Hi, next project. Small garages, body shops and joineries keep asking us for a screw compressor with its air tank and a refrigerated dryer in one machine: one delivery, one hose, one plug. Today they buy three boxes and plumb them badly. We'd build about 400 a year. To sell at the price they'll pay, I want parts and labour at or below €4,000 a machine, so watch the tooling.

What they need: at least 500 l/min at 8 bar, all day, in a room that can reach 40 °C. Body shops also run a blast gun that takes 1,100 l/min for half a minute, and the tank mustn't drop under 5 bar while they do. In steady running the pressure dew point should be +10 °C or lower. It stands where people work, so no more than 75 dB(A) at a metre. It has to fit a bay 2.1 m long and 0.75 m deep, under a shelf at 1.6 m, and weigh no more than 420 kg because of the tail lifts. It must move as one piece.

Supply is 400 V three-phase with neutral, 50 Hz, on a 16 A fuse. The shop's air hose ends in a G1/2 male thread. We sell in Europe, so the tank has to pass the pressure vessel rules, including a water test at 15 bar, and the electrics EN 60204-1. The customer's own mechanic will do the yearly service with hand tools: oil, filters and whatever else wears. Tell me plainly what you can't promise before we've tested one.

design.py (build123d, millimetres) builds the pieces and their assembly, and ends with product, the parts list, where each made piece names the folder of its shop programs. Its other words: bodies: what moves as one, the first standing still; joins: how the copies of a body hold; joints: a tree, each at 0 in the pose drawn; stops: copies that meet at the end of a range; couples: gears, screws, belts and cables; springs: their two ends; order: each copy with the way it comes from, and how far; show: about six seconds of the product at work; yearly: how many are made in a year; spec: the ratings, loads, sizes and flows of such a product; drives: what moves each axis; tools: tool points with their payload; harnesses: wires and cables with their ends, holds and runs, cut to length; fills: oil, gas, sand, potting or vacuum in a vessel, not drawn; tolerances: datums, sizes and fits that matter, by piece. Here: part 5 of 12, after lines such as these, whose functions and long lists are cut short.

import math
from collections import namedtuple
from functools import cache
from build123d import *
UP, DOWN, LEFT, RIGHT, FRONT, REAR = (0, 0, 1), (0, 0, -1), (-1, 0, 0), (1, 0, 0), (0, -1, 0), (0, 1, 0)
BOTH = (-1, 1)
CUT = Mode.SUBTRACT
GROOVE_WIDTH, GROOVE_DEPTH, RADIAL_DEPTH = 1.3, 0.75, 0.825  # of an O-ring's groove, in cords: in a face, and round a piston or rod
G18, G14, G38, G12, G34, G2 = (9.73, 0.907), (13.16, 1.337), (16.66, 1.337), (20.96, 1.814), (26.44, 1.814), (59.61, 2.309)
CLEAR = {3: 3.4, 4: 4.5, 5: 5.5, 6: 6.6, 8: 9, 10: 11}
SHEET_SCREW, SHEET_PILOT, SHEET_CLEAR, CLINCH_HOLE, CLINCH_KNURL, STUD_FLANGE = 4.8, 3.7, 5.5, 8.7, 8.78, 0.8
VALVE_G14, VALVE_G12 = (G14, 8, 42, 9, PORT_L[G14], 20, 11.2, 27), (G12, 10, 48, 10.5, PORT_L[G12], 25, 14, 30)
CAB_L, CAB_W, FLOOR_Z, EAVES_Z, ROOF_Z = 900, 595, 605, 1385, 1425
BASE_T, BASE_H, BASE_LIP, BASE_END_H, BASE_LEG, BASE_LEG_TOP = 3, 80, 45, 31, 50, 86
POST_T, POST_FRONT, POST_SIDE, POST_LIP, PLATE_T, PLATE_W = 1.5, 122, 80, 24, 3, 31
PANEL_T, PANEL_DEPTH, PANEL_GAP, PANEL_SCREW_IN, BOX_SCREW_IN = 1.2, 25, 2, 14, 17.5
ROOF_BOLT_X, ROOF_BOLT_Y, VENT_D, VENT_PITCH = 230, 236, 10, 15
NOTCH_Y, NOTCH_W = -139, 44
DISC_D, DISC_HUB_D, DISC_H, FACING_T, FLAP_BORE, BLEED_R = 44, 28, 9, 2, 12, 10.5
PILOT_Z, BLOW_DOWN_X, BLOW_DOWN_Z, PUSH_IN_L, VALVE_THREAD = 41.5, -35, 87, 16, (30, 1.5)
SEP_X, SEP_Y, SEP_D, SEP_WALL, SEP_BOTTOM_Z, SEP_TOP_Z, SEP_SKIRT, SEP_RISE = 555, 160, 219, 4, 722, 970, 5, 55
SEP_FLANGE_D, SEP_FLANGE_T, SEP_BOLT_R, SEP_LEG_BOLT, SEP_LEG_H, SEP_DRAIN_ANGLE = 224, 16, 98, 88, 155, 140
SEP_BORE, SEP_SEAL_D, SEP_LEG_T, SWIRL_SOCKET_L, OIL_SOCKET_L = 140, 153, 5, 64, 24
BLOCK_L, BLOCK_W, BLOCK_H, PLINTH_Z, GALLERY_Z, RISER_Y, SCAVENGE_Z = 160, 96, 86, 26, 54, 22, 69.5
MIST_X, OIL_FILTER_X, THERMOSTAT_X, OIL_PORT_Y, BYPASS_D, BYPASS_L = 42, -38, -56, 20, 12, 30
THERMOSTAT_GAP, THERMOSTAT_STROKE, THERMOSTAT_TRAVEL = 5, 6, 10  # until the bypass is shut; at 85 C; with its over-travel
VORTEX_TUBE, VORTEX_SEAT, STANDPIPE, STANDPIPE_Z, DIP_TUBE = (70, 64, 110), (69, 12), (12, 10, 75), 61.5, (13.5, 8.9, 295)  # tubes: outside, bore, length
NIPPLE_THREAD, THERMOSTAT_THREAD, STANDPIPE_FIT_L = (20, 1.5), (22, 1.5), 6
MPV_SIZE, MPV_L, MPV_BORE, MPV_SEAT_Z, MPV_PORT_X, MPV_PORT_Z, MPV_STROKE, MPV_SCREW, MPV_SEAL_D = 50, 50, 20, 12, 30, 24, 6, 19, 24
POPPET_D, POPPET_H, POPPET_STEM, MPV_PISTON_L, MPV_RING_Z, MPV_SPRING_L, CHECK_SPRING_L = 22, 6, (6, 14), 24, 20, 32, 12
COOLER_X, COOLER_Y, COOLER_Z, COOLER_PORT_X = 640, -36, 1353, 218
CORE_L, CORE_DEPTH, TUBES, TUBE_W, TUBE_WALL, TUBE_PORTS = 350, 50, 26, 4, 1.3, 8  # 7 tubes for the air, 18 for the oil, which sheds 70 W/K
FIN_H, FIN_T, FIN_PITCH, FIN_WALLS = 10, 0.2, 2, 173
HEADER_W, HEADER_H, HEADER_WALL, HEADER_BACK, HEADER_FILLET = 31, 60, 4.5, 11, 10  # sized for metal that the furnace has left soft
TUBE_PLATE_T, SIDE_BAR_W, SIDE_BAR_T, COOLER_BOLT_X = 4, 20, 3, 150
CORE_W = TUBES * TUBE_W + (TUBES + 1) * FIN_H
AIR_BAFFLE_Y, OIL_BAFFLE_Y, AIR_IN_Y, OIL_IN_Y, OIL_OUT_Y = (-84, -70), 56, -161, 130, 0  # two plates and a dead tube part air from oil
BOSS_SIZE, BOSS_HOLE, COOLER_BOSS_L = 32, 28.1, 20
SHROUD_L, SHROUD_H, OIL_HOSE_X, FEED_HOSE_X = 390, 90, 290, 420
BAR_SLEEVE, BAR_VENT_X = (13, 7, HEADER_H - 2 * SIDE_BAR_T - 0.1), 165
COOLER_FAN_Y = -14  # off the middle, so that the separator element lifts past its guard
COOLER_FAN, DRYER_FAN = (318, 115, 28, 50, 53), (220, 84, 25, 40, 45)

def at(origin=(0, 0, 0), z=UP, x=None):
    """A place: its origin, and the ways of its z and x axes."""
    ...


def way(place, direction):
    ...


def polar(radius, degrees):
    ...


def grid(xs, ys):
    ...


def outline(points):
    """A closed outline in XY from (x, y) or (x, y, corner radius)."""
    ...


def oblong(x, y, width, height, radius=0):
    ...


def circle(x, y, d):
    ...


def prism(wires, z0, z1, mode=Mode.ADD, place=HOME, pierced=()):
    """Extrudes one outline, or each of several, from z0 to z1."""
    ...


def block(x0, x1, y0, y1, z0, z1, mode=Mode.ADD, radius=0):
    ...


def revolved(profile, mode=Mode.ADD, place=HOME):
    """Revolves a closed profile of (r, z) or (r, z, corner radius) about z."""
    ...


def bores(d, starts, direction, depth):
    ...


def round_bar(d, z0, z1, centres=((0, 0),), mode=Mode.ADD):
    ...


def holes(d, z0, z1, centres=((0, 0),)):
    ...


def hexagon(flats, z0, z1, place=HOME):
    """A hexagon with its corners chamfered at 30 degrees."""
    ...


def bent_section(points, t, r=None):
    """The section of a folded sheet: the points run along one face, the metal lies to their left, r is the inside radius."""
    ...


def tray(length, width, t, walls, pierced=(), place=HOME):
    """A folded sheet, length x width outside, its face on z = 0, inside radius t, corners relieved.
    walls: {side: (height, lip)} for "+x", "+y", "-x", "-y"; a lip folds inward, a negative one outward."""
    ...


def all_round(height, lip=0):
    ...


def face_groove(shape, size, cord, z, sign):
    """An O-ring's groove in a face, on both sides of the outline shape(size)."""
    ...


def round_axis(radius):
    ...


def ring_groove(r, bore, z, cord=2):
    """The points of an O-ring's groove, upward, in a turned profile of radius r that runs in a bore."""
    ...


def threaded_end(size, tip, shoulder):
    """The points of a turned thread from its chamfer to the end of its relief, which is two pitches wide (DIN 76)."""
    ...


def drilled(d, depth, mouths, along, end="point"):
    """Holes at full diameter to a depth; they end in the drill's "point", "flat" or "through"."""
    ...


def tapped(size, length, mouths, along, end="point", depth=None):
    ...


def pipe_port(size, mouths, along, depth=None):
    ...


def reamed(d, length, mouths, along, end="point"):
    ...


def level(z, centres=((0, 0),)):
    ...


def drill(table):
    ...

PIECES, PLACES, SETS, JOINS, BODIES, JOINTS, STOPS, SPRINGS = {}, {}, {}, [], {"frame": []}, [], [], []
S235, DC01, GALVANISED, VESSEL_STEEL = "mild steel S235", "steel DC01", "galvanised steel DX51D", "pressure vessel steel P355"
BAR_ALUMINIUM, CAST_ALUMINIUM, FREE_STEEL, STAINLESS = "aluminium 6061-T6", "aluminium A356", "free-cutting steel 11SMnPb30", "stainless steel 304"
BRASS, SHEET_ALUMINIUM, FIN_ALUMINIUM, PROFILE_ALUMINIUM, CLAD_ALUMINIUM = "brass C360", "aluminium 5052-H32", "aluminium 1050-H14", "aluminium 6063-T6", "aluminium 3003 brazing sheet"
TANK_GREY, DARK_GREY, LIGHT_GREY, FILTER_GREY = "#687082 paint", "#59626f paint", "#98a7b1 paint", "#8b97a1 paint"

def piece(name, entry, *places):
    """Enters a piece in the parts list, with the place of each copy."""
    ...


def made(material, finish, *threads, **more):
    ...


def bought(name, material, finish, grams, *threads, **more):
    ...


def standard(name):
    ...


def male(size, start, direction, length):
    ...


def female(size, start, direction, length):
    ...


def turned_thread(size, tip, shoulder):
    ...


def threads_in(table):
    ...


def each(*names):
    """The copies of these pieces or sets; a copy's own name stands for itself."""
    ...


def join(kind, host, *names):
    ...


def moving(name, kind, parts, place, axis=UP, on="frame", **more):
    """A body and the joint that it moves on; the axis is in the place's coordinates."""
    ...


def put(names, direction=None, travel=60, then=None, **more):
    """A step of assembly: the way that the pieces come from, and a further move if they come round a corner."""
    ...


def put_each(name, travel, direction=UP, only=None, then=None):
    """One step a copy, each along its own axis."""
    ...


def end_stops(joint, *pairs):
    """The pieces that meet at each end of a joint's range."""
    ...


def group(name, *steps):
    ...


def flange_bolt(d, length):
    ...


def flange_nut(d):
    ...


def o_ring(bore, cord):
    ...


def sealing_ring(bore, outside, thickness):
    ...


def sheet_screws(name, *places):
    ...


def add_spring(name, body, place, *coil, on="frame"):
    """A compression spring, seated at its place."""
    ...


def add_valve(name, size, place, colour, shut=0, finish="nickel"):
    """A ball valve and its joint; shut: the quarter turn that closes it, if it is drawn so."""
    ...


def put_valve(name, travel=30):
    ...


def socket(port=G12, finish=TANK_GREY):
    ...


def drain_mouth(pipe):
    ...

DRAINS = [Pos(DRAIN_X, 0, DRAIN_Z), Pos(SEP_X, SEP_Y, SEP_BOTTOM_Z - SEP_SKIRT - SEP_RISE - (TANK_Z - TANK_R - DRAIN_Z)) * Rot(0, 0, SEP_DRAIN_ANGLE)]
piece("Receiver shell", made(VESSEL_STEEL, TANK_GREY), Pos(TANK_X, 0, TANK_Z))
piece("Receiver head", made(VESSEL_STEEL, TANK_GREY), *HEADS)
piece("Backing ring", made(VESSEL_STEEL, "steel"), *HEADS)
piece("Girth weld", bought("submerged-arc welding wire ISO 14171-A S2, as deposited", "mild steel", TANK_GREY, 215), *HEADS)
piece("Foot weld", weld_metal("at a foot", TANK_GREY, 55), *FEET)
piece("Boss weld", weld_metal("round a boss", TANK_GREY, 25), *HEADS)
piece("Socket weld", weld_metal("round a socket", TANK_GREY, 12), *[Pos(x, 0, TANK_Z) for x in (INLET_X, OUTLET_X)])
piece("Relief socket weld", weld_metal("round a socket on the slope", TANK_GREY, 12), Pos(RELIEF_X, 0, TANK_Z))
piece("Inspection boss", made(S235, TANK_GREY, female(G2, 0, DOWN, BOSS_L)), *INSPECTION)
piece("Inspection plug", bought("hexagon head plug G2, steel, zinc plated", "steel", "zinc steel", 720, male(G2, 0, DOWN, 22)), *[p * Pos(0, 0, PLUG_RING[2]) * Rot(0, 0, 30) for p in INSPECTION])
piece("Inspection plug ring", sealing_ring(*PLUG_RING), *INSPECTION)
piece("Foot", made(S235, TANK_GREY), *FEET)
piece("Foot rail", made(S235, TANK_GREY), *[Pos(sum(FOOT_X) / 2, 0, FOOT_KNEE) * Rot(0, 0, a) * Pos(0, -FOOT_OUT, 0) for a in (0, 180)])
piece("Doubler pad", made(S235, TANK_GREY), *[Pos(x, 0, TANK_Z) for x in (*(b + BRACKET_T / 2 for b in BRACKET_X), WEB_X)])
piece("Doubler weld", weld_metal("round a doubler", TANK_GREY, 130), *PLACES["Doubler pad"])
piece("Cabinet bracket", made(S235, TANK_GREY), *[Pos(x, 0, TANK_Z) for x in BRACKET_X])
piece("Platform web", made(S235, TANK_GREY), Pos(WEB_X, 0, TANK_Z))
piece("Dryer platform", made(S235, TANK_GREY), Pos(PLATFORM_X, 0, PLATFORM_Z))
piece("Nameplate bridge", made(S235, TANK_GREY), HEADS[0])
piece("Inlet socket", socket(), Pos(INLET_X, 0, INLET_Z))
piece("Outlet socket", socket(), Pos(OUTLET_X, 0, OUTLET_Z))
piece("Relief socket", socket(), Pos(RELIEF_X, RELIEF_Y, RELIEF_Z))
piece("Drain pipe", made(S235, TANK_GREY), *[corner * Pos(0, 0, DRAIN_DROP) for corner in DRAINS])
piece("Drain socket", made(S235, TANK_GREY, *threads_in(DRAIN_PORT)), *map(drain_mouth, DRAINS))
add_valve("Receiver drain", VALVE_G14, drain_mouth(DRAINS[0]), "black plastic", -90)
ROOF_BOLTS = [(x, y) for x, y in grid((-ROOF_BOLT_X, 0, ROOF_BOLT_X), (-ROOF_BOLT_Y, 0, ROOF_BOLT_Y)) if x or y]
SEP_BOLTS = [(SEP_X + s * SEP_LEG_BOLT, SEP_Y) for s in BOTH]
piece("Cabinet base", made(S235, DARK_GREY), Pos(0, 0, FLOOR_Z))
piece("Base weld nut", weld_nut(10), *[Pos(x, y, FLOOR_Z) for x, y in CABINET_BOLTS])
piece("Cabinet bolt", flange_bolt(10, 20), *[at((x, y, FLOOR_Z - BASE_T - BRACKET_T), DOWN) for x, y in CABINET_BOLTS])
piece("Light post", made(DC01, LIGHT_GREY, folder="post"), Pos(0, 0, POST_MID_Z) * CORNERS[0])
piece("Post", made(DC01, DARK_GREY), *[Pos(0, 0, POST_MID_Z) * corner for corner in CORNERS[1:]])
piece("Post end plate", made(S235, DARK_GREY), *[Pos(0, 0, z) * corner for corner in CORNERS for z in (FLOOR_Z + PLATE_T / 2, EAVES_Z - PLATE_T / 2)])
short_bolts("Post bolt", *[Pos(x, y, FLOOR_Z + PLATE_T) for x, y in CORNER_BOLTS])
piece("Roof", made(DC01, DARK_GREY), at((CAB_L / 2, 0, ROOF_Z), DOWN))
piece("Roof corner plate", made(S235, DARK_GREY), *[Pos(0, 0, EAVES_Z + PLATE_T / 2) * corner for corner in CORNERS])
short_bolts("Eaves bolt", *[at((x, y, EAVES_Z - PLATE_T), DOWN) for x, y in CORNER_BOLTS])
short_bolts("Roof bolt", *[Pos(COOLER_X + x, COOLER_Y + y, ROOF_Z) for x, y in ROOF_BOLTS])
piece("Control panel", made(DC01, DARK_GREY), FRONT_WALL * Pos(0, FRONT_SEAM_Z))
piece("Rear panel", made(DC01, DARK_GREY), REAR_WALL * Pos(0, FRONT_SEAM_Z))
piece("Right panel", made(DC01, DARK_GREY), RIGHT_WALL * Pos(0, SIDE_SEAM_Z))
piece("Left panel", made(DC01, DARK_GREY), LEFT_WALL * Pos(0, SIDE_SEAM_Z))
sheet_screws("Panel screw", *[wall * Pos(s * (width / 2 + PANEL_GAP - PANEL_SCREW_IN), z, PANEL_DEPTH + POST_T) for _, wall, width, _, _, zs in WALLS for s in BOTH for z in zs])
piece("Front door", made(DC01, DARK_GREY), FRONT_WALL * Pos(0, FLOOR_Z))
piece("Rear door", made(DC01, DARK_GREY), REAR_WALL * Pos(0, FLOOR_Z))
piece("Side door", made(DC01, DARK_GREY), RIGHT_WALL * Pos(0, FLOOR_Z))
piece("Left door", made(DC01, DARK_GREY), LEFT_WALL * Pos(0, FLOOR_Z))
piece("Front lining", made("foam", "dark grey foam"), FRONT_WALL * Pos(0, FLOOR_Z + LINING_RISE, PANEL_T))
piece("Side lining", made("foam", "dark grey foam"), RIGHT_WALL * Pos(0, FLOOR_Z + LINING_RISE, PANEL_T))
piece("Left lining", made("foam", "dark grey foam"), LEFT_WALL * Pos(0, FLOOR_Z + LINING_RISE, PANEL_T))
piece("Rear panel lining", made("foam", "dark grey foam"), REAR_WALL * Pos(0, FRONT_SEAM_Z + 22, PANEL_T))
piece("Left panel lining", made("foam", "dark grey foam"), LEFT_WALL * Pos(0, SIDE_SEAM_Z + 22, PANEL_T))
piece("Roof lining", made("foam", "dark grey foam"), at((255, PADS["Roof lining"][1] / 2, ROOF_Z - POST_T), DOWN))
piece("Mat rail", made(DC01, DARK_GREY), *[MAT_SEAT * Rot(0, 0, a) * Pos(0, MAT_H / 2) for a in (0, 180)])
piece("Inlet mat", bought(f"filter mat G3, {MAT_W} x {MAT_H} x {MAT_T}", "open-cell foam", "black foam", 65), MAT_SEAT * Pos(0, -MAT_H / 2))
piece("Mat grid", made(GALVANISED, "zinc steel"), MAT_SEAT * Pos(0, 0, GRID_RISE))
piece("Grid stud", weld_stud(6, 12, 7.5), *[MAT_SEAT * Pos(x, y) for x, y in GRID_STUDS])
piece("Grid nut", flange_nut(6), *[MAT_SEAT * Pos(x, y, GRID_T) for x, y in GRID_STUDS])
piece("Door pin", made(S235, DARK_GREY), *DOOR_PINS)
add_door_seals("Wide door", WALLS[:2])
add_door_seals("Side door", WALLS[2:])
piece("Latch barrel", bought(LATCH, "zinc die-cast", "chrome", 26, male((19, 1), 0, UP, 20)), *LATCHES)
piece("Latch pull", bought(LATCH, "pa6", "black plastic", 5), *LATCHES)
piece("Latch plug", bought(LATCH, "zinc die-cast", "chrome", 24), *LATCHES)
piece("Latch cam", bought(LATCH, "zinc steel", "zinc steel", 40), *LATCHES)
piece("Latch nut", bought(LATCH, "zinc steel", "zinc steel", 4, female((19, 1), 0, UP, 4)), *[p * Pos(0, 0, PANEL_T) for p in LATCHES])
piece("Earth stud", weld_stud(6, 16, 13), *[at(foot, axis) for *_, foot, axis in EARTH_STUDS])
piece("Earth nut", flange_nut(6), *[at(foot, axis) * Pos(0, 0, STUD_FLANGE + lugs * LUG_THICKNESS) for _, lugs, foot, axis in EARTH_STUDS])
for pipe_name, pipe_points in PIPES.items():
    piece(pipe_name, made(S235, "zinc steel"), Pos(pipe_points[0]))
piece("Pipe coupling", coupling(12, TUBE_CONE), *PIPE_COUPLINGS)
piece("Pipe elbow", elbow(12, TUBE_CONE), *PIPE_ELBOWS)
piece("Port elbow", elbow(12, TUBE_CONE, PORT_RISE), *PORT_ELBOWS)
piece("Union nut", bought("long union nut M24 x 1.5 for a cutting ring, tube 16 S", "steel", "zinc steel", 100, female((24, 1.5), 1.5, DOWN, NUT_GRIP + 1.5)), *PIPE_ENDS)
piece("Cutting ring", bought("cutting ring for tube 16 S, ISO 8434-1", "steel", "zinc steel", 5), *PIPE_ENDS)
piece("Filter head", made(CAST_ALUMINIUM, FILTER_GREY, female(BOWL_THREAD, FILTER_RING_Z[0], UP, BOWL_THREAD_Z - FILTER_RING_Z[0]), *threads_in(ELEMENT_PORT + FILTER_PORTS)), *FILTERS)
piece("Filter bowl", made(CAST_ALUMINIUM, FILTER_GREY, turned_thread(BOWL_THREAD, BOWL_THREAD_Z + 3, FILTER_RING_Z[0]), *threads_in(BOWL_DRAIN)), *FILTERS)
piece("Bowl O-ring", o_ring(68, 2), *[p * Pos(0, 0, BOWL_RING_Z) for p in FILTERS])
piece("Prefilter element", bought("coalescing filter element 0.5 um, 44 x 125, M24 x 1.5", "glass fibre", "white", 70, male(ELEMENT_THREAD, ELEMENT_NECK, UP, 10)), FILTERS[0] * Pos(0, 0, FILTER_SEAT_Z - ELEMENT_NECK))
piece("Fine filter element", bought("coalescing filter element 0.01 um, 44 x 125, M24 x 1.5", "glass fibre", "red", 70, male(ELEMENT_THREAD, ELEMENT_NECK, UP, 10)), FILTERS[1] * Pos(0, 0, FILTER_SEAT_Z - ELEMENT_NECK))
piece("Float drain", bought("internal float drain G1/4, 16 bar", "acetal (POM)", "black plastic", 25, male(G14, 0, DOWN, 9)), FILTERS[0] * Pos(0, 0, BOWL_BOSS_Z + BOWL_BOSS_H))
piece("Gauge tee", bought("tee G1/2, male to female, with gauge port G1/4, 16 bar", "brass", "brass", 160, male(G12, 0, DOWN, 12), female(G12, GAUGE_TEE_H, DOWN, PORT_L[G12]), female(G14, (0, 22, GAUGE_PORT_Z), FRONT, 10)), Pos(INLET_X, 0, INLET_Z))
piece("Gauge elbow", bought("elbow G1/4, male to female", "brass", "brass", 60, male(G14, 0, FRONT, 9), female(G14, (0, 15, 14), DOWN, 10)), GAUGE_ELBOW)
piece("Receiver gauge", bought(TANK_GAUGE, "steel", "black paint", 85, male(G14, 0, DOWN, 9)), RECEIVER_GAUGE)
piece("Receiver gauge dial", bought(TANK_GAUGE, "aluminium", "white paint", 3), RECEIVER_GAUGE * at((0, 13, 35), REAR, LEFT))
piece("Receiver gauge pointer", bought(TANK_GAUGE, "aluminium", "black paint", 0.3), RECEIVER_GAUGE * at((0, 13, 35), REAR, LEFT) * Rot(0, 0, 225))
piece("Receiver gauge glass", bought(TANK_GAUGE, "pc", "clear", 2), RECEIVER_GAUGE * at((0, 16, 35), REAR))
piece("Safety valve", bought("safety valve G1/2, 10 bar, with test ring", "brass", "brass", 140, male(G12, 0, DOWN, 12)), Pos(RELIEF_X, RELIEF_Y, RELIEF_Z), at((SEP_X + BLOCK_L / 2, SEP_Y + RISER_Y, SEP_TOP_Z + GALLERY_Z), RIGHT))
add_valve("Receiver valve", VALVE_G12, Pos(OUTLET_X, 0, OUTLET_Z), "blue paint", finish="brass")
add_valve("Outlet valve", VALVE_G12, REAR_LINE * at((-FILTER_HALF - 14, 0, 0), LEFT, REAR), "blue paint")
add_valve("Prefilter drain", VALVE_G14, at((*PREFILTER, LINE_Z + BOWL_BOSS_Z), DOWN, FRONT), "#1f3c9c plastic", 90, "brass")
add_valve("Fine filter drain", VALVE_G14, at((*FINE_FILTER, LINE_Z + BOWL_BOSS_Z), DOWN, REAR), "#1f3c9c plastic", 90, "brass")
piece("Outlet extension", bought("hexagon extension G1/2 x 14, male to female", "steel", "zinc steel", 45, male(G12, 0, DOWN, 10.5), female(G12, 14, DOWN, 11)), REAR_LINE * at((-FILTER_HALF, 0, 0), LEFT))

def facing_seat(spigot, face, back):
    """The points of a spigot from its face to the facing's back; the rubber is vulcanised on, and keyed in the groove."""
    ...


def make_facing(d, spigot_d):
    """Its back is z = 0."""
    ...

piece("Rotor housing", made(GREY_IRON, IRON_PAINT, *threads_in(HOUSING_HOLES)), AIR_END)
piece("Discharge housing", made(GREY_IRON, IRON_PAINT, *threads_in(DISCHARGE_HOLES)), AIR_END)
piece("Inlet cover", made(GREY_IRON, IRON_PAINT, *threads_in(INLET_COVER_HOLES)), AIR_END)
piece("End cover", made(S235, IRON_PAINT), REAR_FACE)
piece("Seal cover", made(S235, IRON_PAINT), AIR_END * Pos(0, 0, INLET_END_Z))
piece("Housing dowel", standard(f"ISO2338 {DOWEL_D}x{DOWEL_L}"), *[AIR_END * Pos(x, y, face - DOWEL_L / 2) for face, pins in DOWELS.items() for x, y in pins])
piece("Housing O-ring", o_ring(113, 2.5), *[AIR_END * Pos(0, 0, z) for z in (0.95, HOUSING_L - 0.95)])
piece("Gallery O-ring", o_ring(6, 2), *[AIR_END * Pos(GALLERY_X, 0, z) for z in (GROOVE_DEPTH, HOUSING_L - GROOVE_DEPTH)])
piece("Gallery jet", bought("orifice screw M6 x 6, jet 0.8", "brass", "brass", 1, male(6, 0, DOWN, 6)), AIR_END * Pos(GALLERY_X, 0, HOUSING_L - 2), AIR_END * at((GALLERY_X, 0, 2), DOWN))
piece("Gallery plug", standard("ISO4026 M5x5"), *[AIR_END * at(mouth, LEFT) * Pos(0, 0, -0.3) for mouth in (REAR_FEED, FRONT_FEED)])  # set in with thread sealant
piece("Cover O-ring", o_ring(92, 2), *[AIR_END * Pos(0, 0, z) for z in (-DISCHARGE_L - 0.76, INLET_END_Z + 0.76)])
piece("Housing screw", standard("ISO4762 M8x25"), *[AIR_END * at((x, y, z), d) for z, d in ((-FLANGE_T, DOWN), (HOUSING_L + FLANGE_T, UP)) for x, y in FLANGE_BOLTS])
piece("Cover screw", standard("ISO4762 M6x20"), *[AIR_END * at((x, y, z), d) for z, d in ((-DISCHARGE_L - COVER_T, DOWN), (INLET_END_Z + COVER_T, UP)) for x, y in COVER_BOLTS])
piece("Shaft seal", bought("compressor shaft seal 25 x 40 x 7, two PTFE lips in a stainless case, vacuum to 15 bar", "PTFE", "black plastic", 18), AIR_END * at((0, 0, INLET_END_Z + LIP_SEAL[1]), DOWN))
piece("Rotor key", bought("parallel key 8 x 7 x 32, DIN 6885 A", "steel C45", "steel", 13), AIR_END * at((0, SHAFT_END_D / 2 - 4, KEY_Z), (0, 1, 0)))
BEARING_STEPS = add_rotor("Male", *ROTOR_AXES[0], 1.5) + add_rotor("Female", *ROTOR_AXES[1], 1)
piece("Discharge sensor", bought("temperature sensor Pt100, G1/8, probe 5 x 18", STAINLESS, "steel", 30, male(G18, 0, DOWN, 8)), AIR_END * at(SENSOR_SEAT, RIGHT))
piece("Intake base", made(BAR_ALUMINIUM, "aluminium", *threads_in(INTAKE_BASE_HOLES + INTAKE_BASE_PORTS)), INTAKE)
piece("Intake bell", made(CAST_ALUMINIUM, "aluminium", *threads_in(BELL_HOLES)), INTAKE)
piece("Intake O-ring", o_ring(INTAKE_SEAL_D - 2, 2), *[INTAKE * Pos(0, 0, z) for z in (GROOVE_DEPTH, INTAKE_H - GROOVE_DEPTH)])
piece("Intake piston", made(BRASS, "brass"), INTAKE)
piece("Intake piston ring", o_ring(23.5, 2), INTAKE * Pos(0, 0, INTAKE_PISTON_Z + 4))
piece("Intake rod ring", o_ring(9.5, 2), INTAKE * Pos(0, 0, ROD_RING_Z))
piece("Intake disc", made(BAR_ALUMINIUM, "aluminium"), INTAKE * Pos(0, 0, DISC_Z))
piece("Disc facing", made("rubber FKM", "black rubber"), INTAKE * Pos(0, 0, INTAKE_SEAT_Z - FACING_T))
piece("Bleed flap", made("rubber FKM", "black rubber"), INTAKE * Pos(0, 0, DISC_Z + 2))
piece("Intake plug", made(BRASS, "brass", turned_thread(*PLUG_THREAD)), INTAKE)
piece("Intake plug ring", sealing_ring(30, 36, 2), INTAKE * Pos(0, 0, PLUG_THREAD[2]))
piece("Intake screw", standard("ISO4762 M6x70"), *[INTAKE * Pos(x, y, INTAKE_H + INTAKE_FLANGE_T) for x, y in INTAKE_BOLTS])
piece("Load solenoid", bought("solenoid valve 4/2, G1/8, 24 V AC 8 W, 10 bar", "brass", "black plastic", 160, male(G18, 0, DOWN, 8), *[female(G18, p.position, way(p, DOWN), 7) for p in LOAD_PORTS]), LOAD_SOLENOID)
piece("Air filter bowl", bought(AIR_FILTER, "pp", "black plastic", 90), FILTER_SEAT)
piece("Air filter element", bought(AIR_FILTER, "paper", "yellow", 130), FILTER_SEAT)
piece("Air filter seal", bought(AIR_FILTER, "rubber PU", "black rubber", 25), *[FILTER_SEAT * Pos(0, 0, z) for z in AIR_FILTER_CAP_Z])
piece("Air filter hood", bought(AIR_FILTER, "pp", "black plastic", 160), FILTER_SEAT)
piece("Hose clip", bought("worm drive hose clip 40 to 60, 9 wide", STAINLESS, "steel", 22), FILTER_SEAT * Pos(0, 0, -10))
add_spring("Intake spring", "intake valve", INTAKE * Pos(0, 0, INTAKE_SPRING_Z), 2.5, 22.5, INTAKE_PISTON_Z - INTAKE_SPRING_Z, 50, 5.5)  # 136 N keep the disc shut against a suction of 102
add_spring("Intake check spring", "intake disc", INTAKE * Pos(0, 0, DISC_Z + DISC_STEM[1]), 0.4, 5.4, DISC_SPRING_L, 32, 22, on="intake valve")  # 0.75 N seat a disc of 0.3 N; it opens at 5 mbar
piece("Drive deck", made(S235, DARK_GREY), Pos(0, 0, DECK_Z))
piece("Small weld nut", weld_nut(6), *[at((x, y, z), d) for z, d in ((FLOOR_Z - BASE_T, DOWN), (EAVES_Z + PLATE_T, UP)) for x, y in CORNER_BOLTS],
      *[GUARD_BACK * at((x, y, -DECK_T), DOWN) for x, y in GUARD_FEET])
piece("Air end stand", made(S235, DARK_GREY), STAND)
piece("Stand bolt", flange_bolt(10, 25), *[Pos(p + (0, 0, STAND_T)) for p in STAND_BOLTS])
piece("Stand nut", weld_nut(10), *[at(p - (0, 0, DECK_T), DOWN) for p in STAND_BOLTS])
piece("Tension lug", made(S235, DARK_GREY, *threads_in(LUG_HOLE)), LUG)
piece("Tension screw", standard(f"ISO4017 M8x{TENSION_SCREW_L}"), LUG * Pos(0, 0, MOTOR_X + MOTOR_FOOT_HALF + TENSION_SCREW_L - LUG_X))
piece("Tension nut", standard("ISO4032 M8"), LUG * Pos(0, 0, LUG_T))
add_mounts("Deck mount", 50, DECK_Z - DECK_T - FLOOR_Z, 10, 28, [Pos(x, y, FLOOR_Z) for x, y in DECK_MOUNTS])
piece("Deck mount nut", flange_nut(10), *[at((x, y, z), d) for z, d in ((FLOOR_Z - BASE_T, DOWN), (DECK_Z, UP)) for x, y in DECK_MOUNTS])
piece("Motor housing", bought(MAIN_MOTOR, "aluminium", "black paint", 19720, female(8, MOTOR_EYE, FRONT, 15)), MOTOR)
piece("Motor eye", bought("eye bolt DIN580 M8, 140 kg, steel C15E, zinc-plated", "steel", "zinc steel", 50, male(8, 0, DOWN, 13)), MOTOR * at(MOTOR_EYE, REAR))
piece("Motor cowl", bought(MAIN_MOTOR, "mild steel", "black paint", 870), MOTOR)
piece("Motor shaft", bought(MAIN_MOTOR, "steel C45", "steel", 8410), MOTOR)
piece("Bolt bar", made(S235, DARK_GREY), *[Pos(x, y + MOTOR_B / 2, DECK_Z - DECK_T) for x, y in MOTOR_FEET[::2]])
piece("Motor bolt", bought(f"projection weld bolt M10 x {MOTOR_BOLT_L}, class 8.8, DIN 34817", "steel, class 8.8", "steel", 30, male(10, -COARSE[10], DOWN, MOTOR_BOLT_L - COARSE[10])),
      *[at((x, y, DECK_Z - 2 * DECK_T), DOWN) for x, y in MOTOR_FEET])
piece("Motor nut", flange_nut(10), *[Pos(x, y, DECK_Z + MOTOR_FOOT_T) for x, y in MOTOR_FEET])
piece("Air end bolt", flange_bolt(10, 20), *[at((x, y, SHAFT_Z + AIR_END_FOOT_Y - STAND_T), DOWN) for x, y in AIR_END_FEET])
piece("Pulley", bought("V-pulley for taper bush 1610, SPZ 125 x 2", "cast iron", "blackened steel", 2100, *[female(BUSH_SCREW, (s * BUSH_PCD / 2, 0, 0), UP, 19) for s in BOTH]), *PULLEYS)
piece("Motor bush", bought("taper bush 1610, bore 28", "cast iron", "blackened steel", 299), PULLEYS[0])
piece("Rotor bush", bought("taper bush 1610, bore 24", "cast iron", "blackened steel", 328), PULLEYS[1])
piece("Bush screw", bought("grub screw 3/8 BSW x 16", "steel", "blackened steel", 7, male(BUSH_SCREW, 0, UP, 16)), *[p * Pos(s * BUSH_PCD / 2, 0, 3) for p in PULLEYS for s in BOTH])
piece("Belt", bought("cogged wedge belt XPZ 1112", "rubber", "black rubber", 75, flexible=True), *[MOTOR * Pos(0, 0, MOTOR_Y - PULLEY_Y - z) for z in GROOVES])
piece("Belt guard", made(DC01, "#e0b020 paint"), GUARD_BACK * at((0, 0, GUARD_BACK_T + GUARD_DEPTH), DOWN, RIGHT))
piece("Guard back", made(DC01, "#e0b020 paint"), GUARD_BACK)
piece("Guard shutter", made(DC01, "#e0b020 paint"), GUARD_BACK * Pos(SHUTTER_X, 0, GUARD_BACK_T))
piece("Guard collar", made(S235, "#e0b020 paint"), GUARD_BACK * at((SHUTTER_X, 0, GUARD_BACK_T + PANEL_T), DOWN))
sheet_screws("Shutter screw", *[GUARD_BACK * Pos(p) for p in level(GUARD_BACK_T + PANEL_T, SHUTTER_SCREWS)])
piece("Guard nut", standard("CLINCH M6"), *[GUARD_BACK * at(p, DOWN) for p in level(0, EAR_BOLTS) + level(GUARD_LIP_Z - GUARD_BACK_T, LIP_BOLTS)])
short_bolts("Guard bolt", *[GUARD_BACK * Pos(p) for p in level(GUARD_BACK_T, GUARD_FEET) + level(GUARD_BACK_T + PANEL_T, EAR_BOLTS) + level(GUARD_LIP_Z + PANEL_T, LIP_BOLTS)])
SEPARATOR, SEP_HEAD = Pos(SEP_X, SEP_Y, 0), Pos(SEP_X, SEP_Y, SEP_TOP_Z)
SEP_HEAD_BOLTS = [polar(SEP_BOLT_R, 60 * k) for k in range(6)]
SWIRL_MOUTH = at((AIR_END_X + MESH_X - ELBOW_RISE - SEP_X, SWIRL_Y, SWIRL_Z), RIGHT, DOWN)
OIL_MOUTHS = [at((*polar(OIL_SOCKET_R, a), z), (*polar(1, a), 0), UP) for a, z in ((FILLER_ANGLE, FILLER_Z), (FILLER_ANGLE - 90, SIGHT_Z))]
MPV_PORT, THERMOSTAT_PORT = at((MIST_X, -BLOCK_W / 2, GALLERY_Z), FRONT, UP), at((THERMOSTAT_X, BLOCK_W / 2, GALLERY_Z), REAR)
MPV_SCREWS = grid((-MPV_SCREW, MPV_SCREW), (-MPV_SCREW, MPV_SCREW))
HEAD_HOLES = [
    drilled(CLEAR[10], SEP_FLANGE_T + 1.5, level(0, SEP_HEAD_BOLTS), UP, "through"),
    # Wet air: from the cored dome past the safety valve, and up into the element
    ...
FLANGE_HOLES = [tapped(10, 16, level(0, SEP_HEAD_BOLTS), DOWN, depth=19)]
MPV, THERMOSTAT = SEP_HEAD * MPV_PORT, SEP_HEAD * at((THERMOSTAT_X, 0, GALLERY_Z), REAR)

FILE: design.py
def pressed_tube(tube, seat, length):
    """A length of tube with its end at z = 0 turned to a press fit, which is knurled."""
    r, bore, fit = tube[0] / 2, tube[1] / 2, seat / 2
    revolved([(bore, 0), (fit - 0.3, 0), (fit, 1), (fit, length), (r, length), (r, tube[2]), (bore, tube[2])])


def make_vortex_tube():
    """The air whirls round it, drops its oil on the shell, and rises inside."""
    with BuildPart() as tube:
        pressed_tube(VORTEX_TUBE, VORTEX_SEAT[0] + 0.08, VORTEX_SEAT[1] + 1)
    return tube.part


def make_standpipe():
    with BuildPart() as tube:
        pressed_tube(STANDPIPE, STANDPIPE[0] - 0.16, STANDPIPE_FIT_L)
    return tube.part


def make_dip_tube():
    r, bore, length = DIP_TUBE[0] / 2, DIP_TUBE[1] / 2, DIP_TUBE[2]
    with BuildPart() as tube:
        revolved([(bore, 0), *threaded_end(G14, 0, 12), (r, 12), (r, length), (bore, length)])
    return tube.part


NIPPLE_ENDS = [(NIPPLE_THREAD, -12, 0), (NIPPLE_THREAD, 17, 3)]


def make_spin_on_nipple():
    with BuildPart() as nipple:
        hexagon(24, 0, 3)
        for size, tip, shoulder in NIPPLE_ENDS:
            revolved([(0, tip), *threaded_end(size, tip, shoulder), (0, shoulder)])
        holes(14, NIPPLE_ENDS[0][1], NIPPLE_ENDS[1][1])
    return nipple.part


def make_spin_on(height):
    """Fluid enters by the ring of holes inside the gasket, and leaves by the thread."""
    with BuildPart() as can:
        revolved([(31.5, 0), (35.5, 0), (35.5, 3), (38, 3), (38, height, 10), (0, height), (0, height - 6), (10, height - 6), (10, 4), (31.5, 4)])
        holes(7, 4, height - 12, [polar(22, 60 * k) for k in range(6)])
        for k in range(3):
            bores(6, [(*polar(-22, 60 * k), 30 + 15 * k)], (*polar(1, 60 * k), 0), 44)
    return can.part


def make_plug(size, flats):
    with BuildPart() as plug:
        hexagon(flats, 0, 8)
        round_bar(size, -10, 0)
    return plug.part


THERMOSTAT_END = (THERMOSTAT_THREAD, -12, 0)
PIN_SEAT = [reamed(3.98, 6.5, level(THERMOSTAT_END[1]), UP)]


def make_thermostat_plug():
    with BuildPart() as plug:
        hexagon(27, 0, 8)
        revolved([(0, THERMOSTAT_END[1]), *threaded_end(*THERMOSTAT_END), (0, 0)])
        drill(PIN_SEAT)
    return plug.part


def make_sight_glass():
    with BuildPart() as glass:
        hexagon(32, 0, 8)
        round_bar(G34[0], -10, 0)
        holes(20, -10, 4)
        holes(22, 7, 8)
    return glass.part


def make_thermostat_capsule():
    """The bypass begins at z = 0. The spool shuts it by entering, and slides on as the wax grows further."""
    spool, collar = BYPASS_D / 2 - 0.06, THERMOSTAT_TRAVEL
    with BuildPart() as capsule:
        revolved([(0, THERMOSTAT_GAP), (spool - 0.4, THERMOSTAT_GAP), (spool, THERMOSTAT_GAP + 0.7), (spool, collar), (8, collar), (8, collar + 2), (5.5, collar + 2),
                  (5.5, 34), (2.05, 34), (2.05, 14), (0, 14)])
    return capsule.part


MPV_HOLES = [tapped(VALVE_THREAD, 12, level(MPV_L), DOWN, "flat", MPV_L - MPV_SEAT_Z), drilled(18, MPV_SEAT_Z, level(0), UP, "through"), drilled(CLEAR[5], MPV_L, level(MPV_L, MPV_SCREWS), DOWN, "through"),
             pipe_port(G12, [(MPV_PORT_X, 0, MPV_PORT_Z)], LEFT, 21)]
MPV_PISTON_Z, CAP_THREAD = MPV_SEAT_Z + POPPET_H, (VALVE_THREAD, -13, 0)
MPV_CAP_Z, MPV_ROOF_Z = MPV_L + 2, MPV_PISTON_Z + MPV_PISTON_L + MPV_SPRING_L
STEM_GUIDE = [drilled(POPPET_STEM[0], POPPET_STEM[1] + CHECK_SPRING_L, level(0), UP, "flat")]


def make_pressure_valve_body():
    with BuildPart() as body:
        block(-MPV_SIZE / 2, MPV_PORT_X, -MPV_SIZE / 2, MPV_SIZE / 2, 0, MPV_L)
        drill(MPV_HOLES)
        face_groove(round_axis, MPV_SEAL_D / 2, 2, 0, 1)
    return body.part


def make_check_poppet():
    """It slides in the piston, and drops back on the seat when the flow stops."""
    r, stem, top = POPPET_D / 2, POPPET_STEM[0] / 2 - 0.08, POPPET_H + POPPET_STEM[1]
    with BuildPart() as poppet:
        revolved([(0, 0), *facing_seat(r / 2, 0, FACING_T), (r, FACING_T), (r, POPPET_H - 0.5), (r - 0.5, POPPET_H), (stem, POPPET_H), (stem, top - 0.3), (stem - 0.3, top), (0, top)])
    return poppet.part


def make_poppet_facing():
    return make_facing(POPPET_D, POPPET_D / 2)


def make_pressure_valve_piston():
    """Its spigot guides the spring, and stops on the cap."""
    r, top = MPV_BORE / 2 - 0.04, MPV_PISTON_L + MPV_SPRING_L - MPV_STROKE
    with BuildPart() as piston:
        revolved([(0, 0), (r - 0.5, 0), (r, 0.5), *ring_groove(r, MPV_BORE, MPV_RING_Z), (r, MPV_PISTON_L - 0.5), (r - 0.5, MPV_PISTON_L), (6, MPV_PISTON_L), (6, top - 1), (5, top), (0, top)])
        drill(STEM_GUIDE)
    return piston.part


def make_pressure_valve_cap():
    r, roof, end = MPV_BORE / 2, MPV_ROOF_Z - MPV_CAP_Z, MPV_PORT_Z + 6 - MPV_CAP_Z
    with BuildPart() as cap:
        hexagon(36, 0, 14)
        revolved([(0, end), (13, end), (13, CAP_THREAD[1]), *threaded_end(*CAP_THREAD), (14, 14), (14, roof + 4), (13, roof + 5), (0, roof + 5)])
        revolved([(0, end), (r + 0.7, end), (r, end + 2), (r, roof), (0, roof)], CUT)
        holes(2, roof, roof + 5)  # vent
    return cap.part


piece("Separator shell", made(VESSEL_STEEL, DARK_GREY), SEPARATOR)
piece("Separator bottom", made(VESSEL_STEEL, DARK_GREY), SEPARATOR * at((0, 0, SEP_BOTTOM_Z), DOWN))
piece("Separator flange", made(S235, DARK_GREY, *threads_in(FLANGE_HOLES)), SEP_HEAD)
piece("Separator leg", made(S235, DARK_GREY), *[SEPARATOR * Rot(0, 0, a) * Pos(-SEP_D / 2 - SEP_LEG_T, 0, FLOOR_Z) for a in (0, 180)])
piece("Separator foot bolt", flange_bolt(8, 20), *[Pos(x, y, FLOOR_Z + SEP_LEG_T) for x, y in SEP_BOLTS])
piece("Separator foot nut", flange_nut(8), *[at((x, y, FLOOR_Z - BASE_T), DOWN) for x, y in SEP_BOLTS])
piece("Swirl socket", socket(G34, DARK_GREY), SEPARATOR * SWIRL_MOUTH)
piece("Oil socket", socket(G34, DARK_GREY), *[SEPARATOR * m for m in OIL_MOUTHS])
piece("Filler plug", bought("hexagon head plug G3/4 with seal", "steel", "zinc steel", 90, male(G34, 0, DOWN, 10)), SEPARATOR * OIL_MOUTHS[0])
piece("Sight glass", bought("oil sight glass G3/4, 16 bar", "brass", "brass", 55, male(G34, 0, DOWN, 10)), SEPARATOR * OIL_MOUTHS[1])
add_valve("Oil drain", VALVE_G14, drain_mouth(DRAINS[1]), "black plastic", -90)
piece("Separator O-ring", o_ring(150, 3), SEP_HEAD * Pos(0, 0, -1.15))
piece("Separator head", made(CAST_ALUMINIUM, "aluminium", *threads_in(HEAD_HOLES)), SEP_HEAD)
piece("Vortex tube", made(PROFILE_ALUMINIUM, "aluminium"), SEP_HEAD * at((0, 0, VORTEX_SEAT[1]), DOWN))
piece("Standpipe", made(PROFILE_ALUMINIUM, "aluminium"), SEP_HEAD * Pos(MIST_X, 0, STANDPIPE_Z))
piece("Separator head bolt", flange_bolt(10, 30), *[SEP_HEAD * Pos(x, y, SEP_FLANGE_T) for x, y in SEP_HEAD_BOLTS])
piece("Dip tube", made(S235, "steel", turned_thread(G14, 0, 12)), SEP_HEAD * at((THERMOSTAT_X, OIL_PORT_Y, 12), DOWN))
piece("Spin-on nipple", made(FREE_STEEL, "steel", *[turned_thread(*end) for end in NIPPLE_ENDS], folder="spin_on_nipple"), *[SEP_HEAD * Pos(x, 0, BLOCK_H) for x in (MIST_X, OIL_FILTER_X)])

piece("Separator element", bought("spin-on air/oil separator 76 x 110, M20 x 1.5, 1 m3/min, 14 bar", "steel", "white paint", 480, female(NIPPLE_THREAD, 4, UP, 14)), PLACES["Spin-on nipple"][0])
piece("Oil filter", bought("spin-on oil filter 76 x 93, M20 x 1.5, 10 um, 14 bar", "steel", "white paint", 350, female(NIPPLE_THREAD, 4, UP, 14)), PLACES["Spin-on nipple"][1])
WAX_ELEMENT = "wax thermostat element 70 to 85 C, stroke 6, over-travel 4, with spool 12"
piece("Thermostat plug", made(BRASS, "brass", turned_thread(*THERMOSTAT_END)), SEP_HEAD * THERMOSTAT_PORT * Pos(0, 0, 1.5))
piece("Thermostat plug ring", sealing_ring(22, 27, 1.5), SEP_HEAD * THERMOSTAT_PORT)
piece("Thermostat pin", bought(WAX_ELEMENT, STAINLESS, "steel", 3), THERMOSTAT * Pos(0, 0, 14))
piece("Thermostat capsule", bought(WAX_ELEMENT, "brass", "brass", 18), THERMOSTAT)
add_spring("Thermostat spring", "thermostat", THERMOSTAT * Pos(0, 0, -BYPASS_L), 1.2, 11, BYPASS_L + THERMOSTAT_GAP, 48, 11)
piece("Pressure valve body", made(BAR_ALUMINIUM, "aluminium", *threads_in(MPV_HOLES)), MPV)
piece("Pressure valve O-ring", o_ring(MPV_SEAL_D - 2, 2), MPV * Pos(0, 0, GROOVE_DEPTH))
piece("Pressure valve screw", standard("ISO4762 M5x60"), *[MPV * Pos(x, y, MPV_L) for x, y in MPV_SCREWS])
piece("Check poppet", made(BRASS, "brass"), MPV * Pos(0, 0, MPV_SEAT_Z))
piece("Poppet facing", made("rubber FKM", "black rubber"), MPV * at((0, 0, MPV_SEAT_Z + FACING_T), DOWN))
piece("Pressure valve piston", made(STAINLESS, "steel"), MPV * Pos(0, 0, MPV_PISTON_Z))
piece("Pressure valve ring", o_ring(16.5, 2), MPV * Pos(0, 0, MPV_PISTON_Z + MPV_RING_Z))
piece("Pressure valve cap", made(BRASS, "brass", turned_thread(*CAP_THREAD)), MPV * Pos(0, 0, MPV_CAP_Z))
piece("Pressure cap ring", sealing_ring(30, 36, 2), MPV * Pos(0, 0, MPV_L))
add_spring("Pressure valve spring", "minimum pressure valve", MPV * at((0, 0, MPV_ROOF_Z), DOWN), 2.2, 18, MPV_SPRING_L, 44, 7)  # 104 N on a seat of 18: it lifts at 4 bar
add_spring("Check spring", "check poppet", MPV * at((0, 0, MPV_PISTON_Z + POPPET_STEM[1] + CHECK_SPRING_L), DOWN), 0.5, 5.4, CHECK_SPRING_L, 22, 12, on="minimum pressure valve")

join("weld", "Separator shell", "Separator bottom", "Separator flange", "Separator leg", "Swirl socket", "Oil socket")
join("weld", "Separator bottom", "Drain pipe-2")
join("press", "Separator head", "Vortex tube", "Standpipe")
join("press", "Thermostat plug", "Thermostat pin")
moving("thermostat", "slide", ["Thermostat capsule"], THERMOSTAT, DOWN, range=[0, THERMOSTAT_TRAVEL], holds_by="load")
end_stops("thermostat", ("Thermostat capsule", "Thermostat pin"), ("Thermostat capsule", "Separator head"))
moving("minimum pressure valve", "slide", ["Pressure valve piston", "Pressure valve ring"], MPV, range=[0, MPV_STROKE], holds_by="load")
join("overmould", "Check poppet", "Poppet facing")
moving("check poppet", "slide", ["Check poppet", "Poppet facing"], MPV, DOWN, on="minimum pressure valve", range=[0, MPV_STROKE], after={"minimum pressure valve": MPV_STROKE}, holds_by="load")
end_stops("minimum pressure valve", ("Poppet facing", "Pressure valve body"), ("Pressure valve piston", "Pressure valve cap"))
end_stops("check poppet", ("Check poppet", "Pressure valve piston"), ("Poppet facing", "Pressure valve body"))

SEPARATOR_STEPS = [
    group("pressure valve piston", put("Pressure valve piston"), put("Pressure valve ring", FRONT, 15)),
    group("check poppet", put("Check poppet"), put("Poppet facing", REAR, 10)),
    group("pressure valve cap", put("Pressure valve cap"), put("Pressure valve spring", REAR), put("@pressure valve piston", REAR), put("Check spring", REAR), put("@check poppet", REAR)),
    group("pressure valve", put("Pressure valve body"), put("Pressure cap ring", FRONT, 20), put("@pressure valve cap", FRONT), put("Pressure valve O-ring", REAR, 10)),
    group("thermostat", put("Thermostat plug"), put(["Thermostat pin", "Thermostat capsule"], FRONT, 20)),
    group("separator", put("Separator shell"), put("Separator bottom", DOWN), put("Separator flange", UP), *put_each("Swirl socket", 70), *put_each("Oil socket", 30), put("Drain pipe-2", DOWN, 20),
          *put_each("Drain socket", 30, only=(2,)), *put_each("Separator leg", 40, LEFT), *put_each("Filler plug", 20), *put_each("Sight glass", 20), put_valve("Oil drain"), put("Separator O-ring", UP, 20)),
    group("separator head", put("Separator head"), put(["Vortex tube", "Dip tube"], DOWN, 20), put("Standpipe", UP, 30), put("Spin-on nipple", UP, 80),
          put("Thermostat spring", REAR, 90), put("Thermostat plug ring", REAR, 20), put("@thermostat", REAR)),
]

# ---------------------------------------------------------------- Cooler and fans

COOLER = Pos(COOLER_X, COOLER_Y, COOLER_Z)
TUBE_Y = [(k - (TUBES - 1) / 2) * (TUBE_W + FIN_H) for k in range(TUBES)]
HEADER_X, HEADER_HALF, TUBE_HALF = (CORE_L + HEADER_W) / 2, CORE_W / 2 + SIDE_BAR_W, CORE_L / 2 + TUBE_PLATE_T + 2
COOLER_BOLTS = grid((-COOLER_BOLT_X, COOLER_BOLT_X), [s * (CORE_W + SIDE_BAR_W) / 2 for s in BOTH])
DUCT_H = ROOF_Z - POST_T - COOLER_Z - HEADER_H / 2


def cooler_port(side, y):
    return COOLER * at((side * COOLER_PORT_X, y, 0), (side, 0, 0), DOWN)


def tube_section():
    """The flat tube's outline and its ports, as corners with their radii."""
    pitch = (CORE_DEPTH - TUBE_WALL) / TUBE_PORTS
    sizes = [(0, TUBE_W, CORE_DEPTH, 1.6), *[((k - (TUBE_PORTS - 1) / 2) * pitch, TUBE_W - 2 * TUBE_WALL, pitch - TUBE_WALL, 0.5) for k in range(TUBE_PORTS)]]
    return [[(a * w / 2, y + b * h / 2, r) for a, b in ((-1, -1), (1, -1), (1, 1), (-1, 1))] for y, w, h, r in sizes]


def make_cooler_tube():
    skin, *ports = [outline(corners) for corners in tube_section()]
    with BuildPart() as tube:
        prism(skin, -TUBE_HALF, TUBE_HALF, place=Plane.YZ.location, pierced=ports)
    return tube.part


def make_cooler_fin():
    """A square wave, its first crest at +y."""
    walls = [((k - (FIN_WALLS - 1) / 2) * FIN_PITCH, (-1)**k) for k in range(FIN_WALLS)]
    faces = [[(x - side * rise * FIN_T / 2, end * rise * (FIN_H - FIN_T) / 2 + side * FIN_T / 2) for x, rise in walls for end in BOTH] for side in BOTH]
    faces = [[(first[0], -FIN_H / 2), *between, (last[0], FIN_H / 2)] for first, *between, last in faces]
    with BuildPart() as fin:
        prism(outline(faces[0] + faces[1][::-1]), -CORE_DEPTH / 2, CORE_DEPTH / 2)
    return fin.part


def make_tube_plate():
    with BuildPart() as plate:
        prism(oblong(0, 0, 2 * HEADER_HALF, HEADER_H), 0, TUBE_PLATE_T, pierced=[oblong(y, 0, TUBE_W + 0.1, CORE_DEPTH + 0.1, 1.65) for y in TUBE_Y])
    return plate.part


def header_section(side):
    """The corners (z, x, radius) of a channel that is open toward the tubes."""
    lip, back = side * (TUBE_PLATE_T - HEADER_W / 2), side * HEADER_W / 2
    half = [(HEADER_H / 2, back, 3), (HEADER_H / 2, lip, 0), (HEADER_H / 2 - HEADER_WALL, lip, 0), (HEADER_H / 2 - HEADER_WALL, back - side * HEADER_BACK, HEADER_FILLET)]
    return (half + [(-z, *rest) for z, *rest in half[::-1]])[::-side]


def tell_tale(side):
    """It vents the room between air and oil, so that a leak shows outside."""
    return [drilled(3, HEADER_BACK, [(side * HEADER_W / 2, sum(AIR_BAFFLE_Y) / 2, 0)], (-side, 0, 0), "through")]


def make_header(side, ports):
    with BuildPart() as header:
        prism(outline(header_section(side)), -HEADER_HALF, HEADER_HALF, place=Plane.ZX.location)
        bores(BOSS_HOLE, [(0, y, 0) for y in ports], (side, 0, 0), HEADER_W)
        drill(tell_tale(side))
    return header.part


def make_header_plate():
    """It stands on the tube plate at x = 0."""
    depth, half = HEADER_W - HEADER_BACK - TUBE_PLATE_T - 0.05, HEADER_H / 2 - HEADER_WALL - 0.05
    with BuildPart() as plate:
        prism(outline([(0, -half), (depth, -half, HEADER_FILLET), (depth, half, HEADER_FILLET), (0, half)]), -TUBE_PLATE_T / 2, TUBE_PLATE_T / 2)
    return plate.part


def boss_port(port):
    return [tapped(port, COOLER_BOSS_L, level(0), DOWN, "through")]


def make_cooler_boss(port):
    with BuildPart() as boss:
        round_bar(BOSS_SIZE, HEADER_X + HEADER_W / 2 - COOLER_PORT_X, 0)
        round_bar(BOSS_HOLE - 0.1, -COOLER_BOSS_L, 0)
        drill(boss_port(port))
    return boss.part


SIDE_BAR_HOLES = [drilled(CLEAR[6], HEADER_H, [(s * COOLER_BOLT_X, 0, HEADER_H / 2) for s in BOTH], DOWN, "through"),
                  drilled(5, HEADER_H, [(s * BAR_VENT_X, 0, HEADER_H / 2) for s in (-1, 0, 1)], DOWN, "through")]  # they vent the bar in the furnace


def make_side_bar():
    with BuildPart() as bar:
        prism(oblong(0, 0, SIDE_BAR_W, HEADER_H), -CORE_L / 2, CORE_L / 2, place=Plane.YZ.location, pierced=[oblong(0, 0, SIDE_BAR_W - 2 * SIDE_BAR_T, HEADER_H - 2 * SIDE_BAR_T)])
        drill(SIDE_BAR_HOLES)
    return bar.part


def make_cooler_duct():
    with BuildPart() as duct:
        tray(2 * ROOF_BOLT_X - 30, 2 * ROOF_BOLT_Y - 30, POST_T, all_round(DUCT_H, -27), [oblong(0, 0, CORE_L, CORE_W, 5)])
        prism([oblong(0, s * (ROOF_BOLT_Y + 0.5), 2 * ROOF_BOLT_X + 24, 23) for s in BOTH], DUCT_H - POST_T, DUCT_H)  # two lips run on to the corners
        holes(CLINCH_HOLE, 0, DUCT_H, ROOF_BOLTS + COOLER_BOLTS)
    return duct.part


def fan_screws(size):
    return [polar(size[0] / 2 + 24, 45 + 90 * k) for k in range(4)]


def fan_opening(size):
    return [circle(0, 0, size[0] + 10), *[circle(x, y, SHEET_PILOT) for x, y in fan_screws(size)]]


def make_cooler_shroud():
    with BuildPart() as shroud:
        tray(SHROUD_L, CORE_W, PANEL_T, {**all_round(SHROUD_H), "+y": (SHROUD_H, -SIDE_BAR_W), "-y": (SHROUD_H, -SIDE_BAR_W)}, [Pos(0, COOLER_FAN_Y) * w for w in fan_opening(COOLER_FAN)])
        holes(CLEAR[6], 0, SHROUD_H, COOLER_BOLTS)
    return shroud.part


def make_fan_motor(size):
    """The shroud's face is z = 0."""
    _, d, before, behind, depth = size
    with BuildPart() as motor:
        revolved([(0, -depth - behind), (d / 2, -depth - behind, 10), (d / 2, before - depth, 8), (5.05, before - depth), (5.05, -depth - 20), (0, -depth - 20)])
    return motor.part

def make_fan_guard(size):
    impeller, motor, _, _, depth = size
    r = impeller / 2 + 10
    rings = [(radius, -depth) for radius in range(round(r) - 6, round(motor / 2) + 4, -10)] + [(r, z) for z in range(-6, -depth, -8)]  # 6 clear beside the blades
    with BuildPart() as guard:
        for k in range(4):
            prism(bent_section([(motor / 2 + 1, -depth), (r, -depth), (r, -3), (r + 22, -3)], 3), -6, 6, place=Rot(0, 0, 45 + 90 * k) * Plane.XZ.location)
        add([Solid.revolve(Plane.XZ * Face(oblong(radius, z, 2, 2)), 360, Axis.Z) for radius, z in rings])
        prism(circle(0, 0, motor + 6), -depth - 8, 8 - depth, pierced=[circle(0, 0, motor)])  # band round the motor
        holes(SHEET_CLEAR, -3, 0, fan_screws(size))
    return guard.part


def make_impeller(size):
    d, _, _, _, depth = size
    blade = outline([(24, -12), (d / 2 - 6, -0.12 * d, 10), (d / 2, 0, 25), (d / 2 - 6, 0.12 * d, 10), (24, 12)])
    with BuildPart() as impeller:
        round_bar(10, -depth - 19.9, 0)
        round_bar(60, -6, 18)
        add([Rot(0, 0, 72 * k) * Pos(0, 0, 6) * Rot(-28, 0, 0) * Solid.extrude(Face(blade), (0, 0, 1.5)) for k in range(5)])
    return impeller.part


def add_fan(name, size, watts, grams, place):
    unit = f"axial fan with mains motor 230 V {watts} W, 1300 rpm, impeller {size[0]}, wire guard"
    piece(f"{name} motor", bought(unit, "aluminium", "black paint", grams), place)
    piece(f"{name} guard", bought(unit, "mild steel", "black paint", 1.5 * size[0]), place)
    piece(f"{name} impeller", bought(unit, "aluminium", "black paint", size[0]), place)
    sheet_screws(f"{name} screw", *[place * at((x, y, -3), DOWN) for x, y in fan_screws(size)])
    join("press", f"{name} guard", f"{name} motor")
    moving(name.lower(), "hinge", [f"{name} impeller"], place)
    return [put([f"{name} motor", f"{name} guard", f"{name} impeller"], way(place, DOWN)), put(f"{name} screw", way(place, DOWN), 20)]


AIR_OUT_Y = NOTCH_Y - COOLER_Y
INLET_HEADER, OUTLET_HEADER = (-1, (AIR_IN_Y, AIR_OUT_Y, OIL_OUT_Y, OIL_IN_Y)), (1, (AIR_OUT_Y,))  # side, ports
SHROUD = COOLER * Pos(0, 0, -HEADER_H / 2 - SHROUD_H)
FAN_SEAT = SHROUD * Pos(0, COOLER_FAN_Y)
piece("Cooler tube", made(PROFILE_ALUMINIUM, "aluminium"), *[COOLER * Pos(0, y) for y in TUBE_Y])
piece("Cooler fin", made(CLAD_ALUMINIUM, "aluminium"), *[COOLER * Pos(0, (k - TUBES / 2) * (TUBE_W + FIN_H)) for k in range(TUBES + 1)])
piece("Inlet header", made(PROFILE_ALUMINIUM, "aluminium"), COOLER * Pos(-HEADER_X, 0))
piece("Outlet header", made(PROFILE_ALUMINIUM, "aluminium"), COOLER * Pos(HEADER_X, 0))
piece("Tube plate", made(CLAD_ALUMINIUM, "aluminium"), *[COOLER * at((s * CORE_L / 2, 0, 0), (s, 0, 0)) for s in BOTH])
HEADER_PLATE_Y = (*AIR_BAFFLE_Y, *[s * (HEADER_HALF - TUBE_PLATE_T / 2) for s in BOTH])
piece("Header plate", made(CLAD_ALUMINIUM, "aluminium"), *[COOLER * at((s * (CORE_L / 2 + TUBE_PLATE_T), y, 0), REAR, (s, 0, 0)) for s, ys in ((-1, (*HEADER_PLATE_Y, OIL_BAFFLE_Y)), (1, HEADER_PLATE_Y)) for y in ys])
INLET_PLATES, OUTLET_PLATES = each("Header plate")[:-len(HEADER_PLATE_Y)], each("Header plate")[-len(HEADER_PLATE_Y):]
piece("Side bar", made(PROFILE_ALUMINIUM, "aluminium"), *[COOLER * Pos(0, s * (CORE_W + SIDE_BAR_W) / 2) for s in BOTH])
piece("Bar sleeve", made(PROFILE_ALUMINIUM, "aluminium"), *[COOLER * Pos(x, y, SIDE_BAR_T - HEADER_H / 2) for x, y in COOLER_BOLTS])  # the bolts clamp through them
piece("Air boss", made(BAR_ALUMINIUM, "aluminium", *threads_in(boss_port(G12))), cooler_port(-1, AIR_IN_Y), cooler_port(1, AIR_OUT_Y))
piece("Oil boss", made(BAR_ALUMINIUM, "aluminium", *threads_in(boss_port(G38))), cooler_port(-1, OIL_IN_Y), cooler_port(-1, OIL_OUT_Y))
piece("Sensor boss", made(BAR_ALUMINIUM, "aluminium", *threads_in(boss_port(G14))), cooler_port(-1, AIR_OUT_Y))
piece("Pressure sensor", bought("pressure transmitter 0 to 16 bar, 4 to 20 mA, G1/4", STAINLESS, "steel", 80, male(G14, 0, DOWN, 8)), cooler_port(-1, AIR_OUT_Y))
piece("Cooler duct", made(GALVANISED, "zinc steel"), COOLER * Pos(0, 0, HEADER_H / 2))
